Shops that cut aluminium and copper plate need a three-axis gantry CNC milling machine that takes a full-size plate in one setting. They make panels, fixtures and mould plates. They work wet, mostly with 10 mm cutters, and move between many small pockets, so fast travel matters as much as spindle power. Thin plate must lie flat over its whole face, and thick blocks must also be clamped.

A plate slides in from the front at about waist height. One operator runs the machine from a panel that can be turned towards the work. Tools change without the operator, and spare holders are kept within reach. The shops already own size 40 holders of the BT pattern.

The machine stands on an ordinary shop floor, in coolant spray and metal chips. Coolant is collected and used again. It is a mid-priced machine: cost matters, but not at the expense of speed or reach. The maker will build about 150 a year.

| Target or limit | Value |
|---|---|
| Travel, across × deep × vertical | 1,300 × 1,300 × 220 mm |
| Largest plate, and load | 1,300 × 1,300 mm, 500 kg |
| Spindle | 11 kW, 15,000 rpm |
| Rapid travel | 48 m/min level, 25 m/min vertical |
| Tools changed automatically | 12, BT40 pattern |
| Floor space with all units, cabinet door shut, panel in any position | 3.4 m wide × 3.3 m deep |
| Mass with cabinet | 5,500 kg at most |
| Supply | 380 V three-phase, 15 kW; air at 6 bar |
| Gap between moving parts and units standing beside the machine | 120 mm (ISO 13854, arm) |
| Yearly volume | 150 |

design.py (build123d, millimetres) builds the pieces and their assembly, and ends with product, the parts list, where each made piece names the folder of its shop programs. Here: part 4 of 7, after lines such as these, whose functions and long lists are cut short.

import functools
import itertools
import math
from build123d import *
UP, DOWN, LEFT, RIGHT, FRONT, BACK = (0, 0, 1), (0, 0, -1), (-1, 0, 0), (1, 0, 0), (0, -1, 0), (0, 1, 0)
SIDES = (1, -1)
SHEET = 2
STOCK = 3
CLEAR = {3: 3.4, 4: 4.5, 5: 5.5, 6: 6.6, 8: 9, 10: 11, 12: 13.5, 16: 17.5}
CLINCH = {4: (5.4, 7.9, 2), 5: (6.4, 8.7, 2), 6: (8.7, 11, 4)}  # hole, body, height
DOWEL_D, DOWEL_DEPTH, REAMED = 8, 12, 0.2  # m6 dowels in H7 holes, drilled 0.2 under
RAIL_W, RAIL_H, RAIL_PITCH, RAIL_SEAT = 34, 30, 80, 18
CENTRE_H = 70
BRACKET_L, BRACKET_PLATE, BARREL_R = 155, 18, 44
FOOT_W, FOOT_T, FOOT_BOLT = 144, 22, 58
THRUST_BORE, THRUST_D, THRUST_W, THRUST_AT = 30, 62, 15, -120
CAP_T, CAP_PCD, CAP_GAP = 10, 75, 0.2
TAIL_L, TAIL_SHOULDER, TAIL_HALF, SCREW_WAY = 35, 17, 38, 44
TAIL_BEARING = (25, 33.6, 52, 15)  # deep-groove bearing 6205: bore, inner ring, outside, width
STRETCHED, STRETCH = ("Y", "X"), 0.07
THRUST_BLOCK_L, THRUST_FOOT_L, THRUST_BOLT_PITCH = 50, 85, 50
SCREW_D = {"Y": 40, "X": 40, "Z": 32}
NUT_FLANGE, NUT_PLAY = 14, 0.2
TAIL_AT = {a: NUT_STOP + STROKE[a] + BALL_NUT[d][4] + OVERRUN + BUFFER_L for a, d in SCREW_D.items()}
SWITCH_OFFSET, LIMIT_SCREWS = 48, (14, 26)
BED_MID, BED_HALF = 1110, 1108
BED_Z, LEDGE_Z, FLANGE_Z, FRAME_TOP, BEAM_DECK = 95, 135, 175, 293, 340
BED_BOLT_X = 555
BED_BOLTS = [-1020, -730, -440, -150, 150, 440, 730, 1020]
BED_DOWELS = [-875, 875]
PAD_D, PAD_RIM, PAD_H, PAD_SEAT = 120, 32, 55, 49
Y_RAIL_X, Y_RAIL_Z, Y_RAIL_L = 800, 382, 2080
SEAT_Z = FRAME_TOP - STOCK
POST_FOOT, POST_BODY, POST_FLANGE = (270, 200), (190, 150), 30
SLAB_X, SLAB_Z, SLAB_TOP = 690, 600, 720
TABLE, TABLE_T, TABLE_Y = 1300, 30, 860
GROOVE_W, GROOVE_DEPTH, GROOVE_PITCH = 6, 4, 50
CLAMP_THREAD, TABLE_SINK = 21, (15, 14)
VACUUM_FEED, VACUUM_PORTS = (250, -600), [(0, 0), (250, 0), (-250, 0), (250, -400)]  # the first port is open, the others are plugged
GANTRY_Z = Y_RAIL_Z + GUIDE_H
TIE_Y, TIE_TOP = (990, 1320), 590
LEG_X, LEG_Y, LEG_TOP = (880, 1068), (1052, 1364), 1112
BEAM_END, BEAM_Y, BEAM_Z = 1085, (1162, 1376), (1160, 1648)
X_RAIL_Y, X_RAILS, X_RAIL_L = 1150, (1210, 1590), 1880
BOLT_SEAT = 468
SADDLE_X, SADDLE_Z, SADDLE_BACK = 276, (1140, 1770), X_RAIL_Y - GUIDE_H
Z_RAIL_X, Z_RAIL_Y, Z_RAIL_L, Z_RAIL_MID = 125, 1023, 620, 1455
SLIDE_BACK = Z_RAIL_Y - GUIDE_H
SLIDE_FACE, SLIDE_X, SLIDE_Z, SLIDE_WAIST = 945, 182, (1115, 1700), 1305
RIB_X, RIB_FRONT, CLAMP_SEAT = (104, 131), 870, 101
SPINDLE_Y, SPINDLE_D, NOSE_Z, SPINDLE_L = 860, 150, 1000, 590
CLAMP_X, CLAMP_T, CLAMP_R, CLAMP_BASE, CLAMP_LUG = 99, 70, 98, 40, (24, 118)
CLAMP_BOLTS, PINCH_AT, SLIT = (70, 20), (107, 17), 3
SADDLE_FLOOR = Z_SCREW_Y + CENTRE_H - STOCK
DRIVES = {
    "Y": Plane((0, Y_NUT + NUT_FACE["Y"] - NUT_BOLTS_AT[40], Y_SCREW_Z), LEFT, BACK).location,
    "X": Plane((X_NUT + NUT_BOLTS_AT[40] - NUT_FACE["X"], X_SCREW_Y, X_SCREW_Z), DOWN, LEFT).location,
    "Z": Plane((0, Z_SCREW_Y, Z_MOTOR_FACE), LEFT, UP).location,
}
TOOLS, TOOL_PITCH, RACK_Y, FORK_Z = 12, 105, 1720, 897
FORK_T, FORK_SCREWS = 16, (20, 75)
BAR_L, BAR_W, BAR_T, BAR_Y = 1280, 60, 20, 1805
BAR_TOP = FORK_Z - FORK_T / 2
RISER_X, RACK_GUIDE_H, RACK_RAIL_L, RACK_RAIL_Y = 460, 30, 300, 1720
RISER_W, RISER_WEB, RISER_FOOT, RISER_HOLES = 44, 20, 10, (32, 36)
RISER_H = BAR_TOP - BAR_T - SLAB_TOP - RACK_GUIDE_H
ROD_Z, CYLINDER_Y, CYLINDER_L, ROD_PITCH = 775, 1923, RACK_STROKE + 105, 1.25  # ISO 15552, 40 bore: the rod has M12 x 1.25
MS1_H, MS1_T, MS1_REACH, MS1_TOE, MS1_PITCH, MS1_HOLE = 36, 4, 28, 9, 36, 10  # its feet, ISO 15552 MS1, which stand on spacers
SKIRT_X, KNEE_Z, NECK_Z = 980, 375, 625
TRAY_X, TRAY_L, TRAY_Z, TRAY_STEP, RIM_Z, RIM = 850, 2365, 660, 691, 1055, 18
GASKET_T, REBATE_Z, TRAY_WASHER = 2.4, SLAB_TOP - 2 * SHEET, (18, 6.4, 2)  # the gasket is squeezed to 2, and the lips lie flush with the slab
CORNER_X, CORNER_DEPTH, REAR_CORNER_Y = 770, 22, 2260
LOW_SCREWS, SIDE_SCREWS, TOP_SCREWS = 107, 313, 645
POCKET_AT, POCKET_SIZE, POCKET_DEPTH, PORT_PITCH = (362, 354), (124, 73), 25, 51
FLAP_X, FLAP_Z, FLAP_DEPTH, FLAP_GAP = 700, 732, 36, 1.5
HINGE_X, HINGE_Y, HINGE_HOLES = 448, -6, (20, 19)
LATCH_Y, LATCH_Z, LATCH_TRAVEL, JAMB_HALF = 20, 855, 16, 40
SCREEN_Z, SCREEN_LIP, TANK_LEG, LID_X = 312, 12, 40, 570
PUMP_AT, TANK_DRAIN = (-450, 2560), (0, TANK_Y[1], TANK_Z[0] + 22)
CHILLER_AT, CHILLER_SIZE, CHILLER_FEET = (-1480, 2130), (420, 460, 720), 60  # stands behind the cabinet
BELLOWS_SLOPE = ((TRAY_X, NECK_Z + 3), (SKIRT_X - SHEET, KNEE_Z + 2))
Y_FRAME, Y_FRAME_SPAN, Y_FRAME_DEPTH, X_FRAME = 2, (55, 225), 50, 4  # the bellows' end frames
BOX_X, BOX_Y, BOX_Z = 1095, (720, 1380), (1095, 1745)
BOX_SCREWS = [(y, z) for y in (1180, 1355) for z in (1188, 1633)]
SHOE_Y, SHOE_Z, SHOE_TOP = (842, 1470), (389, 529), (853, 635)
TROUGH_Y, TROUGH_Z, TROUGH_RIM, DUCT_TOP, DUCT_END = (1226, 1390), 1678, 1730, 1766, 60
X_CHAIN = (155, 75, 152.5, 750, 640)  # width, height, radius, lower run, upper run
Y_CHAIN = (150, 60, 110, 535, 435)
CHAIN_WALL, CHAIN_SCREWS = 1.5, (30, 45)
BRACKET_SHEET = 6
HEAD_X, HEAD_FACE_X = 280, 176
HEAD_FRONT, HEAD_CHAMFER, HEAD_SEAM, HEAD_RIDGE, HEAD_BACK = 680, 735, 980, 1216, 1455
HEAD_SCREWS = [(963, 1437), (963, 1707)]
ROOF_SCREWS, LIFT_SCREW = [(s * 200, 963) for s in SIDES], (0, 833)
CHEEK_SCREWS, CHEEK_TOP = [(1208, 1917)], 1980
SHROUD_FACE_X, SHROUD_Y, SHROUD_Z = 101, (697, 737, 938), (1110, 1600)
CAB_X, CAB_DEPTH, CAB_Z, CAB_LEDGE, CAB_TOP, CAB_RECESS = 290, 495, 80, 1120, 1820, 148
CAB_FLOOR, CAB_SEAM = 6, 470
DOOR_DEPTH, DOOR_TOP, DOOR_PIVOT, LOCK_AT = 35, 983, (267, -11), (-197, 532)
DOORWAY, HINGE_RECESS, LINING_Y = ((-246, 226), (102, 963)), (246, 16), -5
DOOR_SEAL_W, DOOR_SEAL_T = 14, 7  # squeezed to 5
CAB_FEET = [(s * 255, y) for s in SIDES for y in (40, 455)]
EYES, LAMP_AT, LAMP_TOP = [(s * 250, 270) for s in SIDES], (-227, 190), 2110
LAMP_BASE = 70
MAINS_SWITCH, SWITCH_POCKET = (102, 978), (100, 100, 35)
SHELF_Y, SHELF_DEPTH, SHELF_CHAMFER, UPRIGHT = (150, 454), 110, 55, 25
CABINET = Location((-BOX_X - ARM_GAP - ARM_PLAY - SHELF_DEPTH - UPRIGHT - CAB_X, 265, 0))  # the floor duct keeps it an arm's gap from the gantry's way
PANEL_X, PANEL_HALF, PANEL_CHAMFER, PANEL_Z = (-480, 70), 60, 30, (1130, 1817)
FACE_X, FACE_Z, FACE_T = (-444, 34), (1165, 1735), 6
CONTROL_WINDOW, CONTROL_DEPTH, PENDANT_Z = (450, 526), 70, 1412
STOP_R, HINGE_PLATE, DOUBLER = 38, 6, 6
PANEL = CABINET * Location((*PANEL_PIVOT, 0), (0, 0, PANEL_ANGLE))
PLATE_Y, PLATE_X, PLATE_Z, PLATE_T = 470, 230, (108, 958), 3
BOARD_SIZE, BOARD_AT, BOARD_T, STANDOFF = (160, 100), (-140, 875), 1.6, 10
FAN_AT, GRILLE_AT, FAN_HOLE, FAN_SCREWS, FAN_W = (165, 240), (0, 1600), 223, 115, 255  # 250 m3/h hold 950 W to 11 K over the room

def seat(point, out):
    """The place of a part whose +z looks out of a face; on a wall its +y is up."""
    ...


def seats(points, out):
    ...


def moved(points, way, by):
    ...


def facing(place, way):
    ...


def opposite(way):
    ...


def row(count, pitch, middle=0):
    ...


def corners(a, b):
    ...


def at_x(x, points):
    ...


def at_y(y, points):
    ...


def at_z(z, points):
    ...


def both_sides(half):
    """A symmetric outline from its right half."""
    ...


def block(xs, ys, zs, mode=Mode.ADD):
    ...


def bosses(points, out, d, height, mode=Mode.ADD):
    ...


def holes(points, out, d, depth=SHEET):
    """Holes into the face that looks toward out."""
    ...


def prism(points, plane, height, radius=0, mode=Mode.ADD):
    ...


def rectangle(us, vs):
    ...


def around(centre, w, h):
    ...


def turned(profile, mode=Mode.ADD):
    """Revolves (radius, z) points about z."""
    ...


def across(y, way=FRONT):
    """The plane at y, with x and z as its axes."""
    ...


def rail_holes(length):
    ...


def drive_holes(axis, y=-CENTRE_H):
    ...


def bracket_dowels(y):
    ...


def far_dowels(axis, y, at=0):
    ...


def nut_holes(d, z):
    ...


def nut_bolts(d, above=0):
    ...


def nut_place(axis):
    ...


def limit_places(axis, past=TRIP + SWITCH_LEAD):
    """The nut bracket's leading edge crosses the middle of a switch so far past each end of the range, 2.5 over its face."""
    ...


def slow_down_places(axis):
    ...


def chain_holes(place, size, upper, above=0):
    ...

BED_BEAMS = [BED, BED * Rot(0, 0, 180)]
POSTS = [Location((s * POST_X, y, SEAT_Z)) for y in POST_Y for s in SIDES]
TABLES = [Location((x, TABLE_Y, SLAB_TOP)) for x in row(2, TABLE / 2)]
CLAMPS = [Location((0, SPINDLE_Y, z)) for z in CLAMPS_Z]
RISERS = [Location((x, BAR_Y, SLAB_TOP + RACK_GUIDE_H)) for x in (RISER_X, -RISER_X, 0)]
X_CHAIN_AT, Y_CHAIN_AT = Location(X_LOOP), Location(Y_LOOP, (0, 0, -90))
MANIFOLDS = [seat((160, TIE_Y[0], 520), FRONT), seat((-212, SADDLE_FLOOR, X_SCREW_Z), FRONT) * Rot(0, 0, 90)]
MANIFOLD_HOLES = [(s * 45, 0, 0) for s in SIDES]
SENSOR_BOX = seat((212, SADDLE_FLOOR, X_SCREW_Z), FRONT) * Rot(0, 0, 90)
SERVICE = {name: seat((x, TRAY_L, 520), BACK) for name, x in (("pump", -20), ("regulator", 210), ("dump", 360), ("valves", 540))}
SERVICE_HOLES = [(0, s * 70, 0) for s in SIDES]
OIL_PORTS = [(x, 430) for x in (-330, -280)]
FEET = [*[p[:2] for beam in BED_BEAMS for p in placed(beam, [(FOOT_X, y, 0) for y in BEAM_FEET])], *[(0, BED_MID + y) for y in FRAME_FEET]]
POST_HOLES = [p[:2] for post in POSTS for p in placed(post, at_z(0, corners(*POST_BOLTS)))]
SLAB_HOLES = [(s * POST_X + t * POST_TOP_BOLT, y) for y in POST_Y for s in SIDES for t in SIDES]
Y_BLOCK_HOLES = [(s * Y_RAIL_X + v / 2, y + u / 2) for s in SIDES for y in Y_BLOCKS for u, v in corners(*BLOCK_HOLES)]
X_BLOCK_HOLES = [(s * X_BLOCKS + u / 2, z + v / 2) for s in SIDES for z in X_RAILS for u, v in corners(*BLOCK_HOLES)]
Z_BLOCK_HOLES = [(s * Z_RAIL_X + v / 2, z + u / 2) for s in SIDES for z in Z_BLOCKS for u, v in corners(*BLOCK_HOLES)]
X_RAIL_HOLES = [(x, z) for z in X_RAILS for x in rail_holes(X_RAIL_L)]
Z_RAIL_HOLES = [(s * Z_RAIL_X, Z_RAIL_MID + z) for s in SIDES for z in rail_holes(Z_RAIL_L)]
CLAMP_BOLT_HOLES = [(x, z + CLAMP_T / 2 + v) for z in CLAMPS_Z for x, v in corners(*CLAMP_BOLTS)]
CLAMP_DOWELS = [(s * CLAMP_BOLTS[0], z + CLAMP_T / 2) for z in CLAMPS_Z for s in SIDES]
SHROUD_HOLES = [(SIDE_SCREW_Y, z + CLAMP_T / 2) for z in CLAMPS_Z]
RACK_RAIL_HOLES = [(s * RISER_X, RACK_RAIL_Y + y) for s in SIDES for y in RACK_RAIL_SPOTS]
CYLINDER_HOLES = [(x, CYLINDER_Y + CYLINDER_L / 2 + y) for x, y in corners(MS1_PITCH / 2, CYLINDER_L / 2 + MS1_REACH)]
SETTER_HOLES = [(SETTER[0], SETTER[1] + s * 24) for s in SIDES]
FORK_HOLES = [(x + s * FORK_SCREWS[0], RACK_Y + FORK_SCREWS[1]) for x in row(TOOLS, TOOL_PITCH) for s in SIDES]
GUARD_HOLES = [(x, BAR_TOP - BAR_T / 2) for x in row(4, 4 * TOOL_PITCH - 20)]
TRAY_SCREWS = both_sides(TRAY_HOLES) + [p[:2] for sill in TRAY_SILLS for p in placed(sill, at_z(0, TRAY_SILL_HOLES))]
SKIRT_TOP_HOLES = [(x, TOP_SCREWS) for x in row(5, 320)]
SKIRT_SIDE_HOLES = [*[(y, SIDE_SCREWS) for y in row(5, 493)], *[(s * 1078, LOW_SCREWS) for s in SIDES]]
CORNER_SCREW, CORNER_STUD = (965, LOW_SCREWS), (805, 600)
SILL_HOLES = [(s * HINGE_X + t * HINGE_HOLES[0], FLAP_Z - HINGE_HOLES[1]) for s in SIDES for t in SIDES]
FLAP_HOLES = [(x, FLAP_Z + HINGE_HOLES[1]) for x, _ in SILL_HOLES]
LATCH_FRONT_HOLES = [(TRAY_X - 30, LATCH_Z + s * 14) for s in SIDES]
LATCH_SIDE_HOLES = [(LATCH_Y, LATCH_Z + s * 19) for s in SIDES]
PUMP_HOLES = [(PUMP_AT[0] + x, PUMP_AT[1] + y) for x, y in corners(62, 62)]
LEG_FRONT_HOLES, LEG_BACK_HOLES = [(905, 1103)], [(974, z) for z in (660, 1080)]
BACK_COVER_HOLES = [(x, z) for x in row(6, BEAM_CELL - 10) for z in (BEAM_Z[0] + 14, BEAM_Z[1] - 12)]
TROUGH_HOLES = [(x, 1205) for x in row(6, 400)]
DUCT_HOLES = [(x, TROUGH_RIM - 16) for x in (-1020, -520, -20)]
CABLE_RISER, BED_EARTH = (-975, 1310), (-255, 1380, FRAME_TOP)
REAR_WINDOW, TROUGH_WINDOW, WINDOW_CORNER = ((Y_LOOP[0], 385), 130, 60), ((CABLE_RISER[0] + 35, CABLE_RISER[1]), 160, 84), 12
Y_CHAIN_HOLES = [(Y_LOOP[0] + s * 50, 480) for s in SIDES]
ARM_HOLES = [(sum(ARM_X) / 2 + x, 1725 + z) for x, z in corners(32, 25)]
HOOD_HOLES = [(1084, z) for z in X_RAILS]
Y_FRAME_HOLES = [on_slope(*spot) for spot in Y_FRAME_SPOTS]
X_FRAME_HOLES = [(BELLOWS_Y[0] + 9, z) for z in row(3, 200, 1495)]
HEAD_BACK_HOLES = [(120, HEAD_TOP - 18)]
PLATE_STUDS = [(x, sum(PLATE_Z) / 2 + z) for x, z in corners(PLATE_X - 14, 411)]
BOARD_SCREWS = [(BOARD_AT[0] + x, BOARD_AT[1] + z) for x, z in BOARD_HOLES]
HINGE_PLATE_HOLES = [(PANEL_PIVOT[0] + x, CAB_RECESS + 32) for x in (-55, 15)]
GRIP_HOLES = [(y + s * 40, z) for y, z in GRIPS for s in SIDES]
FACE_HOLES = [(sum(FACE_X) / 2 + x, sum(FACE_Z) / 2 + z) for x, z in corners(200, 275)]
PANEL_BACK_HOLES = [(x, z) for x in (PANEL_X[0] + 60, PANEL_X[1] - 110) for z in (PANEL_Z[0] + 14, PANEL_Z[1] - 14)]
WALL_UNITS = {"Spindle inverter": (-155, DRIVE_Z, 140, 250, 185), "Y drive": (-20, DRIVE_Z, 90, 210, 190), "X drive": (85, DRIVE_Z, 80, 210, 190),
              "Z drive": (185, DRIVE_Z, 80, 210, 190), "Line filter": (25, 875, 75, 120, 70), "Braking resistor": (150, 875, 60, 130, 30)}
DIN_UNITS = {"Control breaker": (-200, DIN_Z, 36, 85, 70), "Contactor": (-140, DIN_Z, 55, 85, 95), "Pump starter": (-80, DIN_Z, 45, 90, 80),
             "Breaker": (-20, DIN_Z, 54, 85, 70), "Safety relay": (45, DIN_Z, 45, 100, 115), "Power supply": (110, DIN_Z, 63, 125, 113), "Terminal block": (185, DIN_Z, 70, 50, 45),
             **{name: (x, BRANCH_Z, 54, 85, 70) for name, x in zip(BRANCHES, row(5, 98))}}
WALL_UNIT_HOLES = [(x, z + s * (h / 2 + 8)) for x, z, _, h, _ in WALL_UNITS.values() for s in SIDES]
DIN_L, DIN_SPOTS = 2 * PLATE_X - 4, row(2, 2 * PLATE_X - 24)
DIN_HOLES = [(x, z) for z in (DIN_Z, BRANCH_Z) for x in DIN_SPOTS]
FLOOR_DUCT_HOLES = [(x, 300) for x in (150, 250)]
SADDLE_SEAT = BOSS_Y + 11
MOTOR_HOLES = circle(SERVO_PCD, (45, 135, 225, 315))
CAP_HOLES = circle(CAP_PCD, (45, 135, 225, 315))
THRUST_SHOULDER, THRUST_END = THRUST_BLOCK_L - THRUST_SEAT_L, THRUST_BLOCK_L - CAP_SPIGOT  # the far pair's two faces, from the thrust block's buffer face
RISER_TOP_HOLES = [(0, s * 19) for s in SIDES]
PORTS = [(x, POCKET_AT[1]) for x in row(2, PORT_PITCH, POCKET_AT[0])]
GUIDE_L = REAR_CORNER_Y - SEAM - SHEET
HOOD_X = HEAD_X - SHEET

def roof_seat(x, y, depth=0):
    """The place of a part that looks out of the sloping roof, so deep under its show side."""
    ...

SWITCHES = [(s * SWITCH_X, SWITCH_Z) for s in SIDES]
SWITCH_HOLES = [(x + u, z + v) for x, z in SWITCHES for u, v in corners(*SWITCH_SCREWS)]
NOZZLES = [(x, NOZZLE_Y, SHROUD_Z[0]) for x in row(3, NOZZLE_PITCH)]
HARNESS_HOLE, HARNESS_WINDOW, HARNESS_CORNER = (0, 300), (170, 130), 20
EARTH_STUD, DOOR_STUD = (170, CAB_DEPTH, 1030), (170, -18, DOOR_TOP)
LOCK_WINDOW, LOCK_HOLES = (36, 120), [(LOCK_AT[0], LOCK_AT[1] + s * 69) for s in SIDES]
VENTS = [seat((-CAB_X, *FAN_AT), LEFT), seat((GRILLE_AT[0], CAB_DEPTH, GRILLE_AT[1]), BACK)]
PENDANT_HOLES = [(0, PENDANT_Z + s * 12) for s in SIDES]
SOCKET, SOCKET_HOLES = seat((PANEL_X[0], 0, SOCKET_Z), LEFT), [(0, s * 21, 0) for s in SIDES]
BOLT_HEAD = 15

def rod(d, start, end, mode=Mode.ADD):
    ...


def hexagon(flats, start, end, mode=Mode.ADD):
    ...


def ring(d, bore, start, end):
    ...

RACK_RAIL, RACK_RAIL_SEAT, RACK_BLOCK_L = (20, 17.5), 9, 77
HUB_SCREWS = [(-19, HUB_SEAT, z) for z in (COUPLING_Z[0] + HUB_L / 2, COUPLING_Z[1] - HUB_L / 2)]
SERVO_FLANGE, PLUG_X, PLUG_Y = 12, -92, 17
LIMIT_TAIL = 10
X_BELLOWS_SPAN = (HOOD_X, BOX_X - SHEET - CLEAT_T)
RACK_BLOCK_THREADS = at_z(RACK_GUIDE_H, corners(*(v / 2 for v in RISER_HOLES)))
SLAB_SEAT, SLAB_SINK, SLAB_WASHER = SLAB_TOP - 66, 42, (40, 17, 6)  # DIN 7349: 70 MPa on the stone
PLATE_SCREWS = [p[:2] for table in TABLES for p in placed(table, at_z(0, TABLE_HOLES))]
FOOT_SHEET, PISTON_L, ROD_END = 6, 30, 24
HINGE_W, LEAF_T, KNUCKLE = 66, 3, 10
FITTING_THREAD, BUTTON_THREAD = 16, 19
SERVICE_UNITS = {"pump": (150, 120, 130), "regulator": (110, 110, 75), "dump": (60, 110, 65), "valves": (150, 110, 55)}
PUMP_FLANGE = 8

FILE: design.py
def hinge_leaf(side):
    """z runs along the pin, y toward the flap, x away from the wall. side is -1 for the leaf on the tray."""
    third = HINGE_W / 6
    with BuildPart() as part:
        block((HINGE_Y, HINGE_Y + LEAF_T), (side * KNUCKLE / 4, side * 30), row(2, HINGE_W))
        rod(KNUCKLE + 1, -HINGE_W, HINGE_W, Mode.SUBTRACT)
        for zs in ([(-third + 0.1, third - 0.1)] if side > 0 else [(-HINGE_W / 2, -third), (third, HINGE_W / 2)]):
            rod(KNUCKLE, *zs)
            block((HINGE_Y + 1, HINGE_Y + LEAF_T), (0, side * KNUCKLE), zs)
        rod(5 + 0.05 * (side + 1), -HINGE_W / 2, HINGE_W / 2, Mode.SUBTRACT if side > 0 else Mode.ADD)
        holes([(HINGE_Y, side * HINGE_HOLES[1], s * HINGE_HOLES[0]) for s in SIDES], LEFT, CLEAR[5], LEAF_T)
    return part.part


def flap_lip():
    """Hangs behind the gap over the sill, and leads splashes back to the slab."""
    with BuildPart() as part:
        block(row(2, 2 * SLAB_X), (SHEET, SHEET + 2), (SLAB_TOP + 2, SLAB_TOP + 25))
    return part.part


def latch_body():
    """z runs along the bolt, out of the tray's side wall; x looks to the rear. A strap reaches round the corner."""
    with BuildPart() as part:
        block((-LATCH_Y - SHEET, 14), (-25, 25), (0, SHEET))
        block((-LATCH_Y - SHEET, -LATCH_Y), (-20, 20), (-42, SHEET))
        rod(14, -60, 0)
        rod(8.1, -60, SHEET, Mode.SUBTRACT)
        rod(11, -50, -46 + LATCH_TRAVEL, Mode.SUBTRACT)
        holes([(0, z - LATCH_Z, SHEET) for _, z in LATCH_SIDE_HOLES], UP, CLEAR[4], SHEET)
        holes([(-LATCH_Y - SHEET, z - LATCH_Z, x - TRAY_X) for x, z in LATCH_FRONT_HOLES], LEFT, CLEAR[4], SHEET)
    return part.part


def latch_bolt():
    with BuildPart() as part:
        rod(8, FLAP_X - TRAY_X + 1 - LATCH_TRAVEL, 20)
        rod(10.8, -50, -46)
        rod(14, 7, 20)
        prism(both_sides([(7, 12), (30, 20), (30, 34), (18, 36), (5, 20)]), across(2.5), 5, 2)
    return part.part


def bulkhead(m, outside, inside, collar=8, nose=0):
    """A hollow fitting whose thread passes a wall at z = 0."""
    with BuildPart() as part:
        rod(m, -inside, 0)
        hexagon(m + 6, 0, collar)
        rod(nose or m, 0, outside)
        rod(m / 2, -inside, outside, Mode.SUBTRACT)
    return part.part


def drain_cock():
    """Drawn shut."""
    with BuildPart() as part:
        rod(FITTING_THREAD, -14, 0)
        hexagon(24, 0, 34)
        rod(14, 34, 48)
        block((-4, 4), (10, 20), (14, 22))
        block((-22, 22), (20, 23), (13, 23))
    return part.part


def nozzle():
    """A ball nozzle, aimed at the cutter."""
    with BuildPart() as part:
        rod(12, -22, 0)
        hexagon(17, 0, 7)
        with Locations((0, 0, 15)):
            Sphere(9.5)
        with Locations(seat((0, 0, 15), (0, -0.55, 1))):
            Cone(6, 3.5, 70, align=(Align.CENTER, Align.CENTER, Align.MIN))
        rod(8, -22, 15, Mode.SUBTRACT)
        bosses([(0, 0, 15)], (0, -0.55, 1), 5, 70, Mode.SUBTRACT)
    return part.part


def push_button(d, height, shank=0, length=0):
    with BuildPart() as part:
        turned([(0, 0), (d / 2, 0), (d / 2, height - 1), (d / 2 - 1, height), (d / 2 - 3, height), (d / 2 - 3, height - 1), (0, height - 0.5)])
        if shank:
            rod(shank, -length, 0)
    return part.part


def rocker_switch():
    with BuildPart() as part:
        block(row(2, 21), row(2, 15), (0, 2))
        block(row(2, 19), row(2, 12.7), (-11, 0))
        prism(both_sides([(9.5, -9), (10.3, -SHEET)]), across(4), 8)  # catches
        prism([(-8, 2), (8, 2), (8, 5), (0, 3), (-8, 3)], across(5), 10)
    return part.part


def service_unit(name):
    """On a base plate, with a reservoir, a bowl or a row of solenoids."""
    w, h, depth = SERVICE_UNITS[name]
    with BuildPart() as part:
        block(row(2, w), (-80, 80), (0, SHEET))
        block(row(2, w), (-h / 2, 0), (0, depth))
        spots = row(3, 45) if name == "valves" else row(2, 55) if name == "regulator" else [0]
        bosses([(x, 0, depth / 2) for x in spots], BACK, min(w / len(spots), depth) - 10, h / 2 + (45 if name == "pump" else 0))
        if name == "regulator":
            bosses([(w / 2, -25, 30)], RIGHT, 12, 30)  # plug for the shop's air hose
        holes(moved(SERVICE_HOLES, UP, SHEET), UP, CLEAR[6])
        holes(moved(SERVICE_HOLES, UP, depth), UP, 14, depth - SHEET)
    return part.part


CHILLER_PORTS, CHILLER_INLET = [(x, CHILLER_SIZE[1] / 2, OIL_PORTS[0][1]) for x in (60, 120)], (-100, -CHILLER_SIZE[1] / 2, 120)


def oil_chiller():
    """A case on four feet, with louvres in its outer side, a fan guard on top and two hose stems at the back."""
    w, d, h = CHILLER_SIZE
    with BuildPart() as part:
        prism(around((0, 0), w, d), Plane.XY.offset(CHILLER_FEET), h - CHILLER_FEET, 12)
        bosses(at_z(0, corners(w / 2 - 45, d / 2 - 45)), UP, 50, CHILLER_FEET)
        for z in row(12, 24, 480):
            block((-w / 2, 6 - w / 2), row(2, d - 100), row(2, 12, z), Mode.SUBTRACT)
        for diameter in row(5, 56, 200):
            add(ring(diameter, diameter - 36, h - 6, h), mode=Mode.SUBTRACT)
        bosses(CHILLER_PORTS, BACK, 20, 22)
    return part.part


def coolant_pump():
    with BuildPart() as part:
        prism(around((0, 0), 150, 150), Plane.XY, PUMP_FLANGE, 10)
        turned([(0, -180), (60, -180), (60, -120), (25, -110), (25, 0), (58, 0), (58, 40), (68, 45), (68, 200), (55, 215), (0, 215)])
        block((-35, 35), (-100, -60), (90, 170))
        bosses([(0, 0, 24)], RIGHT, 28, 95)
        holes([(x - PUMP_AT[0], y - PUMP_AT[1], PUMP_FLANGE) for x, y in PUMP_HOLES], UP, CLEAR[6], PUMP_FLANGE)
    return part.part


# ---------------------------------------------------------------- Bought: cabinet and control

LOCK_BEZEL, LOCK_DEPTH, CAM_AT, CAM_T = 6, 30, -30, 3
CAM_L, CAM_HALF, CAM_RAMP = 76, 10, (7, 2.5, 50)  # ramp: width, rise, length
TAB_T, RAIL_DEPTH, GRILLE_T = 2, 7.5, 6
SCREEN = ((-160, 1590), 297, 220)
KEY_SIZE = 13
KEYS = [*[(x, 1450) for x in row(12, 27.7, -160.5)],
        *[(x, z) for z in (1414, 1368, 1345) for x in row(10, 19.7, -225.5)], *[(x, 1391) for x in row(9, 19.7, -225.5)],
        *[(x, z) for z in (1414, 1391, 1368, 1345) for x in row(3, 20, -93) + row(3, 21, -28) if (x, z) != (-93, 1345)],
        *[(x, z) for z in (1318, 1297, 1277, 1249, 1229, 1209, 1189) for x in row(3, 23, -210) + row(4, 22.3, -121.5) + row(3, 23, -32)]]
KNOBS = [(-287, z) for z in row(3, 54, 1255)]
CONTROLS = {"Off button": [(-403, 1528)], "On button": [(-359, 1528)], "Stop button": [(-381, 1448)], "Handwheel": [(-381, 1228)],
            "Metal button": [(x, z) for x in row(2, 42, -381) for z in (1368, 1321)], "USB cap": [(-381, 1606)]}


def levelling_foot():
    with BuildPart() as part:
        turned([(0, 0), (36, 0), (36, 4), (12, 12), (6, 14), (6, CAB_Z + 20), (0, CAB_Z + 20)])
    return part.part


def eye_bolt():
    """DIN 580 M12."""
    with BuildPart() as part:
        rod(12, -20, 0)
        turned([(0, 0), (15, 0), (15, 4), (9, 10), (0, 10)])
        with Locations(seat((0, 0, 26), FRONT)):
            Torus(21, 6)
    return part.part


def lamp_base():
    with BuildPart() as part:
        prism(around((0, 0), 42, 42), Plane.XY, LAMP_BASE, 5)
        rod(FITTING_THREAD, -14, 0)
    return part.part


def lamp_lens():
    with BuildPart() as part:
        prism(around((0, 0), 42, 42), Plane.XY.offset(LAMP_BASE), LAMP_TOP - CAB_TOP - LAMP_BASE, 8)
        fillet(part.edges().group_by(Axis.Z)[-1], 6)
    return part.part


def switch_front():
    with BuildPart() as part:
        prism(around((0, 0), 66, 66), Plane.XY, 8, 5)
        rod(22, -14, 0)
    return part.part


def switch_knob():
    with BuildPart() as part:
        rod(56, 8, 18)
        prism(around((0, 0), 14, 56), Plane.XY.offset(18), 16, 5)
    return part.part


def switch_body():
    with BuildPart() as part:
        block((-25, 25), (-32, 32), (-SHEET - 60, -SHEET))
        rod(22, -16, 0, Mode.SUBTRACT)
    return part.part


GRIP_THREADS = [(s * 40, 0, 0) for s in SIDES]


def grip():
    with BuildPart() as part:
        prism([(-14, 0), (-14, 7), (6, 7), (6, 20), (-6, 20), (-6, 23), (14, 23), (14, 0)], Plane.YZ.offset(-48), 96)
        holes(GRIP_THREADS, DOWN, 4, 6)
    return part.part


def pendant_hook():
    with BuildPart() as part:
        block((-15, 15), (-26, 26), (0, 8))
        block((-15, 15), (-26, -4), (0, 32))
        block((-15, 15), (18, 26), (0, 22))
        holes(HOOK_THREADS, DOWN, 4, 7)
    return part.part


HOOK_THREADS = [(0, z - PENDANT_Z, 0) for _, z in PENDANT_HOLES]
LOCK_THREADS = [(0, z - LOCK_AT[1], 0) for _, z in LOCK_HOLES]


def door_lock():
    with BuildPart() as part:
        prism(around((0, 0), 46, 152), Plane.XY, LOCK_BEZEL, 3)
        prism(around((0, 0), *(v - 0.5 for v in LOCK_WINDOW)), Plane.XY.offset(-LOCK_DEPTH), LOCK_DEPTH, 2)
        prism(around((0, 8), 26, 100), Plane.XY.offset(LOCK_BEZEL - 2), 2, 3, Mode.SUBTRACT)
        holes([(0, CAM_AT, LOCK_BEZEL)], UP, 14.1, LOCK_BEZEL + LOCK_DEPTH)
        holes([(0, CAM_AT, -8)], UP, 19, 4)
        holes(LOCK_THREADS, DOWN, 4, LOCK_BEZEL - 1)
    return part.part


CAM_FACE = -DOOR_DEPTH - SHEET


def lock_spindle():
    with BuildPart() as part:
        rod(14, CAM_FACE, LOCK_BEZEL)
        rod(18, -11.95, -8.05)
        block((-4, 4), (-4, 4), (CAM_FACE - CAM_T, CAM_FACE))
        block((-0.8, 0.8), (-4, 4), (0, LOCK_BEZEL), Mode.SUBTRACT)
        holes([(0, 0, CAM_FACE - CAM_T)], DOWN, 5, 12)
    return part.part


def lock_cam():
    """A ramp on each edge rides up behind the door frame, and draws the door in on its gasket."""
    width, rise, length = CAM_RAMP
    with BuildPart() as part:
        prism(rectangle((-CAM_L, 12), (-CAM_HALF, CAM_HALF)), Plane.XY.offset(CAM_FACE - CAM_T), CAM_T, 6)
        for s in SIDES:
            ramp = [(s * CAM_HALF, CAM_FACE), (s * (CAM_HALF - width), CAM_FACE), (s * CAM_HALF, CAM_FACE - rise)]
            prism(ramp, Plane.YZ.offset(-CAM_L), length, mode=Mode.SUBTRACT)
        block((-4.03, 4.03), (-4.03, 4.03), (CAM_FACE - CAM_T, CAM_FACE), Mode.SUBTRACT)
    return part.part


def door_gasket():
    (left, right), (low, high) = DOORWAY
    middle, w, h = ((left + right) / 2, (low + high) / 2), right - left + 2, high - low + 2
    plane = across((LINING_Y + DOOR_SEAL_T) / 2)
    with BuildPart() as part:
        prism(around(middle, w + 2 * DOOR_SEAL_W, h + 2 * DOOR_SEAL_W), plane, DOOR_SEAL_T, 7 + DOOR_SEAL_W)
        prism(around(middle, w, h), plane, DOOR_SEAL_T, 7, Mode.SUBTRACT)
    return part.part


def louvre(depth):
    """A filter grille; with a depth, it has its fan behind the wall."""
    with BuildPart() as part:
        prism(around((0, 0), FAN_W, FAN_W), Plane.XY, GRILLE_T, 6)
        with GridLocations(0, 12, 1, 17):
            Box(FAN_W - 50, 8, 2 * GRILLE_T, mode=Mode.SUBTRACT)
        if depth:
            add(ring(FAN_HOLE - 2, FAN_HOLE - 10, -depth, 0))
            rod(75, -depth, 0)
        holes(at_z(GRILLE_T, corners(FAN_SCREWS, FAN_SCREWS)), UP, CLEAR[4], GRILLE_T)
    return part.part


def wall_unit(name):
    """A case on a heat sink, with a tab above and below and a terminal strip on its front; the inverter has two fans over its fins."""
    _, _, w, h, depth = WALL_UNITS[name]
    with BuildPart() as part:
        block(row(2, w), row(2, h), (0, depth - 8))
        block(row(2, w - 20), (-h / 2 + 5, -h / 2 + 35), (0, depth))
        block(row(2, 30), row(2, h + 30), (0, TAB_T))
        with Locations((0, 0, 5 + depth / 6)), GridLocations(7, 0, w // 7 - 1, 1):
            Box(5, h, depth / 3, mode=Mode.SUBTRACT)
        if name == "Spindle inverter":
            fans = [(s * (w / 2 - 32), h / 2 + 25, 35) for s in SIDES]
            for x, y, z in fans:
                block(row(2, 60, x), (h / 2, y), row(2, 60, z))
            holes(fans, BACK, 57, 25)
            bosses(fans, FRONT, 26, 25)
        holes([(0, s * (h / 2 + 8), TAB_T) for s in SIDES], UP, CLEAR[5], TAB_T)
    return part.part


def din_rail():
    """EN 60715, 35 x 7.5."""
    section = both_sides([(12.5, 1), (12.5, RAIL_DEPTH), (17.5, RAIL_DEPTH), (17.5, RAIL_DEPTH - 1), (13.5, RAIL_DEPTH - 1), (13.5, 0)])
    with BuildPart() as part:
        prism(section, Plane.YZ.offset(-DIN_L / 2), DIN_L)
        holes([(x, 0, 1) for x in DIN_SPOTS], UP, CLEAR[5], 1)
    return part.part


def din_unit(name):
    _, _, w, h, depth = DIN_UNITS[name]
    foot = both_sides([(16.9, 0), (16.9, RAIL_DEPTH - 1), (17.6, RAIL_DEPTH - 1), (17.6, RAIL_DEPTH)])
    with BuildPart() as part:
        block(row(2, w), row(2, h), (1, 0.7 * depth))
        block(row(2, w), row(2, h - 30), (1, depth))
        prism(foot, Plane.YZ.offset(-w), 2 * w, mode=Mode.SUBTRACT)
        block(row(2, 2 * w), (19, 24), (0, 20), Mode.SUBTRACT)  # frees the sprung hook
    return part.part


def keypad():
    with BuildPart() as part:
        block((-325, 5), (1178, 1462), (0, 1.5))
        with Locations(*at_z(0, KEYS)):
            Box(KEY_SIZE, KEY_SIZE, FACE_T + 2.5, align=(Align.CENTER, Align.CENTER, Align.MIN))
    return part.part


def screen():
    with BuildPart() as part:
        prism(around(*SCREEN), Plane.XY.offset(FACE_T - 3), 2)
    return part.part


def control_case():
    centre = (sum(FACE_X) / 2, sum(FACE_Z) / 2)
    with BuildPart() as part:
        prism(rectangle(FACE_X, FACE_Z), Plane.XY, FACE_T, 3)
        prism(around(centre, CONTROL_WINDOW[0] - 4, CONTROL_WINDOW[1] - 4), Plane.XY.offset(-CONTROL_DEPTH), CONTROL_DEPTH)
        bosses(at_z(FACE_T, KNOBS), UP, 30, 8)
        bosses(at_z(FACE_T, KNOBS), UP, 20, 20)
        prism(around(*SCREEN), Plane.XY.offset(FACE_T - 3), 3, mode=Mode.SUBTRACT)
        add(keypad(), mode=Mode.SUBTRACT)
        holes(at_z(0, FACE_HOLES), DOWN, 4, FACE_T - 1)
    return part.part


def stop_button():
    with BuildPart() as part:
        turned([(0, 0), (15, 0), (15, 16), (22, 18), (22, 26), (16, 31), (0, 33)])
    return part.part


def handwheel():
    with BuildPart() as part:
        turned([(0, 0), (40, 0), (40, 6), (31, 9), (30, 26), (27, 28), (0, 28)])
        bosses([(14, -14, 28)], UP, 9, 14)
    return part.part


EARTH_WASHER, LUG_T, LUG_L = 0.7, 1.2, 24


def earth_lug():
    with BuildPart() as part:
        rod(13, EARTH_WASHER, EARTH_WASHER + LUG_T)
        block((-3, 3), (-LUG_L, 0), (EARTH_WASHER, EARTH_WASHER + LUG_T))
        block((-3, 3), (-LUG_L, 10 - LUG_L), (EARTH_WASHER, EARTH_WASHER + 6))
        rod(6.4, 0, 4, Mode.SUBTRACT)
    return part.part


def edge_grommet(w, h, corner=WINDOW_CORNER, t=SHEET):
    """Lines the edge of a window in a sheet."""
    with BuildPart() as part:
        for lip, low, high in ((2, -t - 2, -t), (0, -t, 0), (5, 0, 3)):
            prism(around((0, 0), w + 2 * lip, h + 2 * lip), Plane.XY.offset(low), high - low, corner + lip)
        prism(around((0, 0), w - 4, h - 4), Plane.XY.offset(-10), 20, corner - 2, Mode.SUBTRACT)
    return part.part


PANEL_LEADS = {"inputs": (0, 9, 9), "outputs": (-10, 1, 7), "bus": (10, 1, 7), "stop": (-5, -9, 6), "supply": (5, -9, 6)}  # place in the grommet, diameter


def grommet():
    """Grips each of the panel's leads in a hole of its own."""
    with BuildPart() as part:
        turned([(0, -SHEET - 12), (18, -SHEET - 12), (22, -SHEET - 2), (22, -SHEET), (20, -SHEET), (20, 0), (24, 0), (24, 3), (0, 3)])
        for x, y, d in PANEL_LEADS.values():
            holes([(x, y, 3)], UP, d, 20)
    return part.part


# ---------------------------------------------------------------- Places


def on(place, points, out=UP):
    return [place * p for p in seats(points, out)]


def on_each(places, points, out=UP):
    return [p for place in places for p in on(place, points, out)]


def on_both_sides(x, points, inward=1):
    return [p for s in SIDES for p in seats(at_x(s * x, points), (s * inward, 0, 0))]


def bellows_places(start, end):
    (x, top), (outer, low) = BELLOWS_SLOPE
    return [Plane((s * x, y, top), (s * (outer - x), 0, low - top), (s * (top - low), 0, outer - x)).location for s, y in zip(SIDES, (start, end))]


HERE = Location()
SCREWS = list(DRIVES.values())
TAILS = [DRIVES[a] * Pos(0, 0, -TAIL_AT[a]) for a in DRIVES]
FIXED_TAILS, FLOATING_TAILS = TAILS[:len(STRETCHED)], TAILS[len(STRETCHED):]
CAPS = on_each(SCREWS, [(0, 0, -BRACKET_L)]) + on_each(FIXED_TAILS, [(0, 0, -THRUST_BLOCK_L)])
NUT_PLACES = [nut_place(a) for a in DRIVES]
SERVOS = {**DRIVES, "Y": DRIVES["Y"] * Rot(0, 0, 180)}
LIMITS = [place for a in DRIVES for place in limit_places(a)]
SLOW_DOWNS = [place for a in DRIVES for place in slow_down_places(a)]
THRUSTS = on_each(SCREWS, [(0, 0, THRUST_AT - k * THRUST_W) for k in (2, 1)]) + on_each(FIXED_TAILS, [(0, 0, -THRUST_SHOULDER - k * THRUST_W) for k in (1, 2)])
TAIL_END = -TAIL_SHOULDER - TAIL_BEARING[3]
BUFFERS = [p for screw, tail in zip(SCREWS, TAILS) for p in (screw * seat((0, 0, -BRACKET_L - CAP_T), DOWN), tail)]
CROSSWISE = Rot(0, 0, 90)
Y_SPANS = ((SHEET, SHOE_Y[0]), (SHOE_Y[1], REAR_CORNER_Y))
Y_ENDS = [end for span in Y_SPANS for end in zip(span, (BACK, FRONT))]
GUIDES = [Location((0, SHEET + GUIDE_L / 2, 0), (0, 0, a)) for a in (0, 180)]
FORKS = [(x, RACK_Y, FORK_Z) for x in row(TOOLS, TOOL_PITCH)]
SPINDLE = Location((0, SPINDLE_Y, NOSE_Z))
CYLINDER = seat((0, CYLINDER_Y, ROD_Z), BACK)
HINGES = seats([(s * HINGE_X, HINGE_Y, FLAP_Z) for s in SIDES], LEFT)
LATCH = seat((TRAY_X, LATCH_Y, LATCH_Z), RIGHT)
BUTTON_PLATE, ROCKER_PLATE = seats(at_y(SHROUD_Y[0], SWITCHES), FRONT)
PLATE = CABINET * seat((0, PLATE_Y, 0), FRONT)
LOCK = CABINET * seat((LOCK_AT[0], -DOOR_DEPTH, LOCK_AT[1]), FRONT)
LOCK_AXIS = LOCK * Pos(0, CAM_AT)
MAIN_SWITCH = CABINET * seat((CAB_X - SWITCH_POCKET[2], *MAINS_SWITCH), RIGHT)
FACE = PANEL * seat((0, -PANEL_HALF, 0), FRONT)
LAMP = CABINET * Pos(*LAMP_AT, CAB_TOP)
HARNESS = CABINET * Pos(*HARNESS_HOLE, CAB_Z)
CHILLER = Location((*CHILLER_AT, 0))
EARTH_STUDS = [CABINET * seat(EARTH_STUD, FRONT), CABINET * seat(DOOR_STUD, DOWN) * CROSSWISE]
EARTHS = [*[stud * Pos(0, 0, SHEET) for stud in EARTH_STUDS], Location(BED_EARTH)]  # cabinet, door, bed
SHELF_AT = (CAB_X + UPRIGHT, sum(SHELF_Y) / 2)
CORNER_GAP, BOX_GAP, PLATE_GAP = CORNER_DEPTH - SHEET, BOX_X - SHEET - BEAM_END, CAB_DEPTH - SHEET - PLATE_Y - PLATE_T
POCKET_FLOOR, CYLINDER_GAP = SHEET + POCKET_DEPTH, ROD_Z - MS1_H - SLAB_TOP

# Standard parts: size and places. Screws on what moves go in with medium threadlocker.
STANDARD = {
    "Bed dowel": ("ISO2338 12x60", on_each(BED_BEAMS, [(BED_BOLT_X, y, LEDGE_Z - 25) for y in BED_DOWELS])),
    "Bed bolt": ("ISO4762 M16x70", on_each(BED_BEAMS, [(BED_BOLT_X, y, FLANGE_Z) for y in BED_BOLTS])),
    "Levelling bolt": ("ISO4017 M24x80", seats(at_z(PAD_SEAT + BOLT_HEAD, FEET), DOWN)),
    "Levelling nut": ("ISO4032 M24", seats(at_z(BED_Z, FEET), DOWN)),
    "Post bolt": ("ISO4762 M12x50", seats(at_z(SEAT_Z + POST_FLANGE, POST_HOLES), UP)),
    "Slab bolt": ("ISO4762 M16x90", seats(at_z(SLAB_SEAT + SLAB_WASHER[2], SLAB_HOLES), UP)),
    "Table screw": ("ISO4762 M8x30", seats(at_z(SLAB_TOP + TABLE_T - TABLE_SINK[1], PLATE_SCREWS), UP)),
    "Port plug": ("ISO4026 M12x12", on_each(TABLES, at_z(TABLE_T - GROOVE_DEPTH, VACUUM_PORTS[1:]))),
    "Y rail screw": ("ISO4762 M8x35", on_each(BED_BEAMS, [(Y_RAIL_X, y, Y_RAIL_Z + RAIL_SEAT) for y in rail_holes(Y_RAIL_L)])),
    "X rail screw": ("ISO4762 M8x35", seats(at_y(X_RAIL_Y - RAIL_SEAT, X_RAIL_HOLES), FRONT)),
    "Z rail screw": ("ISO4762 M8x35", seats(at_y(Z_RAIL_Y - RAIL_SEAT, Z_RAIL_HOLES), FRONT)),
    "Y block screw": ("ISO4762 M10x50", seats(at_z(BOLT_SEAT, Y_BLOCK_HOLES), UP)),
    "X block screw": ("ISO4762 M10x40", seats(at_y(SADDLE_SEAT, X_BLOCK_HOLES), FRONT)),
    "Z block screw": ("ISO4762 M10x45", seats(at_y(SLIDE_FACE - STOCK, Z_BLOCK_HOLES), FRONT)),
    "Y nut bolt": ("ISO4762 M12x60", on(NUT_PLACES[0], nut_bolts(40, BOLT_SEAT - GANTRY_Z), BACK)),
    "X nut bolt": ("ISO4762 M12x40", on(NUT_PLACES[1], nut_bolts(40, SADDLE_BACK - SADDLE_FLOOR - STOCK), BACK)),
    "Z nut bolt": ("ISO4762 M10x50", on(NUT_PLACES[2], nut_bolts(32, SLIDE_BACK - SLIDE_FACE + STOCK), BACK)),
    "Ball nut screw": ("ISO4762 M8x30", [p for a in DRIVES for p in on(nut_place(a), nut_holes(SCREW_D[a], -NUT_FLANGE), DOWN)]),
    "Drive bolt": ("ISO4762 M12x40", [p for a in DRIVES for p in seats(drive_holes(a, FOOT_T - CENTRE_H), facing(DRIVES[a], BACK))]),
    "Bracket dowel": ("ISO2338 8x35", on_each(SCREWS, bracket_dowels(-CENTRE_H - DOWEL_DEPTH), BACK)),
    "Drive dowel": ("ISO2338 8x24", [p for a, tail in zip(DRIVES, TAILS) for p in on(tail, far_dowels(a, -CENTRE_H - DOWEL_DEPTH), BACK)]),
    "Cap screw": ("ISO4762 M6x20", on_each(CAPS, at_z(-CAP_T, CAP_HOLES), DOWN)),
    "Coupling screw": ("ISO4762 M6x20", on_each(SCREWS, HUB_SCREWS, BACK)),
    "Motor screw": ("ISO4762 M8x25", on_each(SCREWS, at_z(SERVO_FLANGE, MOTOR_HOLES))),
    "Limit switch screw": ("ISO4762 M4x16", on_each(LIMITS, [(-x, 0, LIMIT_TAIL) for x in LIMIT_SCREWS])),
    "Slow-down switch screw": ("ISO4762 M4x16", on_each(SLOW_DOWNS, [(-x, 0, LIMIT_TAIL) for x in LIMIT_SCREWS])),
    "Manifold screw": ("ISO4762 M5x25", on_each([*MANIFOLDS, SENSOR_BOX], moved(MANIFOLD_HOLES, UP, 18))),
    "Y chain screw": ("ISO7380 M6x10", seats([p for upper in (0, 1) for p in chain_holes(Y_CHAIN_AT, Y_CHAIN, upper, CHAIN_WALL)], UP)),
    "X chain screw": ("ISO7380 M6x10", seats([p for upper in (0, 1) for p in chain_holes(X_CHAIN_AT, X_CHAIN, upper, CHAIN_WALL)], UP)),
    "Chain bracket screw": ("ISO7380 M6x16", seats(at_y(TIE_Y[0] - BRACKET_SHEET, Y_CHAIN_HOLES), FRONT)),
    "Chain arm screw": ("ISO7380 M6x16", seats(at_y(SADDLE_BACK + BRACKET_SHEET, ARM_HOLES), BACK)),
    "Clamp bolt": ("ISO4762 M12x50", seats(at_y(SLIDE_BACK, CLAMP_BOLT_HOLES), BACK)),
    "Clamp dowel": ("ISO2338 8x40", seats(at_y(SLIDE_FACE - DOWEL_DEPTH, CLAMP_DOWELS), BACK)),
    "Pinch screw": ("ISO4762 M10x45", on_each(CLAMPS, [(CLAMP_LUG[0], -PINCH_AT[0], CLAMP_T / 2 + s * PINCH_AT[1]) for s in SIDES], RIGHT)),

    "Rack rail screw": ("ISO4762 M5x20", seats(at_z(SLAB_TOP + RACK_RAIL_SEAT, RACK_RAIL_HOLES), UP)),
    "Riser screw": ("ISO4762 M5x16", on_each(RISERS[:2], moved(RACK_BLOCK_THREADS, UP, RISER_FOOT - RACK_GUIDE_H))),
    "Bar screw": ("ISO4762 M6x25", on_each(RISERS, at_z(RISER_H + BAR_T - 7, RISER_TOP_HOLES))),
    "Fork screw": ("ISO4762 M6x30", seats(at_z(BAR_TOP + FORK_T, FORK_HOLES), UP)),
    "Guard screw": ("ISO7380 M5x10", seats(at_y(BAR_Y + BAR_W / 2 + SHEET, GUARD_HOLES), BACK)),
    "Cylinder screw": ("ISO4762 M8x35", seats(at_z(ROD_Z - MS1_H + MS1_T, CYLINDER_HOLES), UP)),
    "Setter screw": ("ISO4762 M5x16", seats(at_z(SLAB_TOP + FOOT_SHEET, SETTER_HOLES), UP)),
    "Tray screw": ("ISO7380 M6x20", seats(at_z(SLAB_TOP + TRAY_WASHER[2], TRAY_SCREWS), UP)),
    "Sill screw": ("ISO7380 M5x8", seats(at_y(-LEAF_T, SILL_HOLES), FRONT)),
    "Sill nut": ("CLINCH M5", seats(at_y(SHEET, SILL_HOLES), BACK)),
    "Flap screw": ("ISO7380 M5x8", seats(at_y(-LEAF_T, FLAP_HOLES), FRONT)),
    "Flap nut": ("CLINCH M5", seats(at_y(SHEET, FLAP_HOLES), BACK)),
    "Latch nut": ("CLINCH M4", seats(at_y(SHEET, LATCH_FRONT_HOLES), BACK) + seats(at_x(TRAY_X - SHEET, LATCH_SIDE_HOLES), LEFT)),
    "Latch screw": ("ISO7380 M4x6", seats(at_y(-SHEET, LATCH_FRONT_HOLES), FRONT) + seats(at_x(TRAY_X + SHEET, LATCH_SIDE_HOLES), RIGHT)),
    "Front skirt screw": ("ISO7380 M6x12", seats(at_y(0, [*SKIRT_TOP_HOLES, (0, LOW_SCREWS)]), FRONT)),
    "Side skirt screw": ("ISO7380 M6x12", on_both_sides(SKIRT_X, [(BED_MID + y, z) for y, z in SKIRT_SIDE_HOLES])),
    "Rear panel screw": ("ISO7380 M6x12", seats(at_y(TRAY_L, SKIRT_TOP_HOLES), BACK)),
    "Corner screw": ("ISO7380 M6x35", seats(at_y(-CORNER_DEPTH, both_sides([CORNER_SCREW])), FRONT)),
    "Corner stud": ("STUD M6x30", seats(at_y(-CORNER_DEPTH, both_sides([CORNER_STUD])), BACK)),
    "Corner nut": ("ISO4032 M6", seats(at_y(SHEET, both_sides([CORNER_STUD])), BACK)),
    "Vacuum coupling nut": ("ISO4035 M16", seats(at_y(POCKET_FLOOR, PORTS), BACK)),
    "Oil coupling nut": ("ISO4035 M16", seats(at_y(TRAY_L - SHEET, OIL_PORTS), FRONT)),
    "Service nut": ("CLINCH M6", on_each(SERVICE.values(), moved(SERVICE_HOLES, DOWN, SHEET), DOWN)),
    "Service screw": ("ISO7380 M6x10", on_each(SERVICE.values(), moved(SERVICE_HOLES, UP, SHEET))),
    "Pump nut": ("CLINCH M6", seats(at_z(SCREEN_Z - SHEET, PUMP_HOLES), DOWN)),
    "Pump screw": ("ISO4762 M6x16", seats(at_z(SCREEN_Z + PUMP_FLANGE, PUMP_HOLES), UP)),
    "Drain cock nut": ("ISO4035 M16", seats(moved([TANK_DRAIN], FRONT, SHEET), FRONT)),
    "Y bellows nut": ("CLINCH M5", [p for y, out in Y_ENDS for p in seats(moved(at_y(y, both_sides(Y_FRAME_HOLES)), out, -SHEET), opposite(out))]),
    "Y bellows screw": ("ISO7380 M5x8", [p for y, out in Y_ENDS for p in seats(moved(at_y(y, both_sides(Y_FRAME_HOLES)), out, Y_FRAME), out)]),
    "X bellows nut": ("CLINCH M5", on_both_sides(HOOD_X - SHEET, X_FRAME_HOLES, -1)),
    "X bellows screw": ("ISO7380 M5x8", on_both_sides(X_BELLOWS_SPAN[0] + X_FRAME, X_FRAME_HOLES) + on_both_sides(X_BELLOWS_SPAN[1] - X_FRAME, X_FRAME_HOLES, -1)),
    "End box screw": ("ISO7380 M6x20", on_both_sides(BOX_X, BOX_SCREWS)),
    "Leg cover screw": ("ISO7380 M5x10", seats(at_y(LEG_Y[0] - SHEET, both_sides(LEG_FRONT_HOLES)), FRONT) + seats(at_y(LEG_Y[1] + SHEET, both_sides(LEG_BACK_HOLES)), BACK)),
    "Beam cover screw": ("ISO7380 M5x10", seats(at_y(BEAM_Y[1] + SHEET, BACK_COVER_HOLES), BACK)),
    "Trough screw": ("ISO7380 M6x16", seats(at_z(BEAM_Z[1] + 2 * SHEET, TROUGH_HOLES), UP)),
    "Trough nut": ("CLINCH M6", seats(chain_holes(X_CHAIN_AT, X_CHAIN, False, -SHEET), DOWN)),
    "Duct nut": ("CLINCH M5", seats(at_y(TROUGH_Y[1] - SHEET, DUCT_HOLES), FRONT)),
    "Duct screw": ("ISO7380 M5x8", seats(at_y(TROUGH_Y[1] + SHEET, DUCT_HOLES), BACK)),
    "Hood screw": ("ISO7380 M6x12", on_both_sides(HOOD_X, HOOD_HOLES)),
    "Head front nut": ("CLINCH M5", on_both_sides(HOOD_X - SHEET, HEAD_SCREWS, -1)),
    "Head front screw": ("ISO7380 M5x8", on_both_sides(HEAD_X, HEAD_SCREWS)),
    "Head back nut": ("CLINCH M5", seats(at_y(HEAD_BACK - 2 * SHEET, both_sides(HEAD_BACK_HOLES)), FRONT)),
    "Head back screw": ("ISO7380 M5x8", seats(at_y(HEAD_BACK, both_sides(HEAD_BACK_HOLES)), BACK)),
    "Cheek nut": ("CLINCH M5", on_both_sides(HOOD_X - 2 * SHEET, CHEEK_SCREWS, -1)),
    "Cheek screw": ("ISO7380 M5x8", on_both_sides(HOOD_X, CHEEK_SCREWS)),
    "Roof nut": ("CLINCH M5", [roof_seat(*p, 2 * SHEET) * Rot(180, 0, 0) for p in ROOF_SCREWS]),
    "Roof screw": ("ISO7380 M5x8", [roof_seat(*p) for p in ROOF_SCREWS]),
    "Lifting nut": ("CLINCH M6", [roof_seat(*LIFT_SCREW, SHEET) * Rot(180, 0, 0)]),
    "Lifting screw": ("ISO7380 M6x8", [roof_seat(*LIFT_SCREW)]),
    "Shroud screw": ("ISO7380 M5x10", on_both_sides(RIB_X[1] + SHEET, SHROUD_HOLES)),
    "Switch plate screw": ("TAPPING 2.9x6.5", seats(at_y(SHROUD_Y[0] - SHEET, SWITCH_HOLES), FRONT)),
    "Nozzle nut": ("ISO4035 M12", seats(moved(NOZZLES, UP, SHEET), UP)),
    "Foot nut": ("ISO4032 M12", on(CABINET, at_z(CAB_Z, CAB_FEET))),
    "Foot lock nut": ("ISO4032 M12", on(CABINET, at_z(CAB_Z - CAB_FLOOR, CAB_FEET), DOWN)),
    "Floor duct nut": ("CLINCH M6", on(CABINET, at_z(CAB_Z - CAB_FLOOR - SHEET, FLOOR_DUCT_HOLES), DOWN)),
    "Floor duct screw": ("ISO7380 M6x16", on(CABINET, at_z(CAB_Z, FLOOR_DUCT_HOLES))),
    "Earth stud": ("STUD M6x12", EARTH_STUDS),
    "Earth nut": ("ISO4032 M6", on_each(EARTHS[:2], [(0, 0, EARTH_WASHER + LUG_T)])),
    "Earth screw": ("ISO4762 M6x12", on(EARTHS[2], [(0, 0, EARTH_WASHER + LUG_T)])),
    "Eye nut": ("ISO4032 M12", on(CABINET, at_z(CAB_TOP - SHEET - DOUBLER, EYES), DOWN)),
    "Lamp nut": ("ISO4035 M16", on(LAMP, [(0, 0, -SHEET)], DOWN)),
    "Plate stud": ("STUD M6x35", on(CABINET, at_y(CAB_DEPTH, PLATE_STUDS), FRONT)),
    "Plate nut": ("ISO4032 M6", on(PLATE, at_z(0, PLATE_STUDS))),
    "Unit screw": ("ISO7380 M5x8", on(PLATE, at_z(TAB_T, WALL_UNIT_HOLES) + at_z(1, DIN_HOLES))),
    "Board standoff": ("STANDOFF M3x10", on(PLATE, at_z(-PLATE_T, BOARD_SCREWS))),
    "Board screw": ("ISO7380 M3x6", on(PLATE, at_z(STANDOFF - PLATE_T + BOARD_T, BOARD_SCREWS))),
    "Vent screw": ("TAPPING 4.2x13", on_each([CABINET * vent for vent in VENTS], at_z(GRILLE_T, corners(FAN_SCREWS, FAN_SCREWS)))),
    "Grip screw": ("ISO7380 M4x6", on(CABINET, at_x(CAB_X - SHEET, GRIP_HOLES), LEFT)),
    "Door washer": ("NYLON M6", on(CABINET, [(*DOOR_PIVOT, CAB_Z)])),
    "Lower door pivot": ("ISO4762 M6x16", on(CABINET, [(*DOOR_PIVOT, CAB_Z - CAB_FLOOR)], DOWN)),
    "Door pivot nut": ("CLINCH M5", on(CABINET, [(*DOOR_PIVOT, DOOR_TOP + 2 + SHEET)])),
    "Upper door pivot": ("ISO4762 M5x12", on(CABINET, [(*DOOR_PIVOT, DOOR_TOP + 2 + SHEET + CLINCH[5][2])])),
    "Lock screw": ("ISO7380 M4x6", on(LOCK, moved(LOCK_THREADS, DOWN, SHEET), DOWN)),
    "Cam screw": ("ISO7380 M5x10", on(LOCK_AXIS, [(0, 0, CAM_FACE - CAM_T)], DOWN)),
    "Hinge plate nut": ("CLINCH M6", on(CABINET, at_z(CAB_TOP - SHEET, HINGE_PLATE_HOLES), DOWN)),
    "Hinge plate screw": ("ISO7380 M6x16", on(CABINET, at_z(CAB_TOP + HINGE_PLATE, HINGE_PLATE_HOLES))),
    "Panel pivot": ("ISO7380 M10x30", on(PANEL, [(0, 0, CAB_LEDGE - SHEET)], DOWN) + on(PANEL, [(0, 0, CAB_TOP + HINGE_PLATE)])),
    "Panel pivot nut": ("ISO7040 M10", on(PANEL, [(0, 0, PANEL_Z[0] + SHEET)]) + on(PANEL, [(0, 0, PANEL_Z[1] - SHEET - DOUBLER)], DOWN)),
    "Panel stop": ("ISO4762 M6x8", on(PANEL, [(-STOP_R, 0, PANEL_Z[1])])),
    "Control screw": ("ISO7380 M4x6", on(FACE, at_z(-SHEET, FACE_HOLES), DOWN)),
    "Hook screw": ("ISO7380 M4x6", on(PANEL, at_x(PANEL_X[0] + SHEET, PENDANT_HOLES), RIGHT)),
    "Socket cover screw": ("TAPPING 2.9x6.5", on(PANEL * SOCKET, moved(SOCKET_HOLES, UP, SHEET))),
    "Panel back nut": ("CLINCH M5", on(PANEL, at_y(PANEL_HALF - SHEET, PANEL_BACK_HOLES), FRONT)),
    "Panel back screw": ("ISO7380 M5x8", on(PANEL, at_y(PANEL_HALF + SHEET, PANEL_BACK_HOLES), BACK)),
}

# The other pieces that come in several copies; those of the drives in the order Y, X, Z
PLACES = {
    **{name: places for name, (_, places) in STANDARD.items()},
    "Bed beam": BED_BEAMS,
    "Foot pad": seats(at_z(0, FEET), UP),
    "Table post": POSTS,
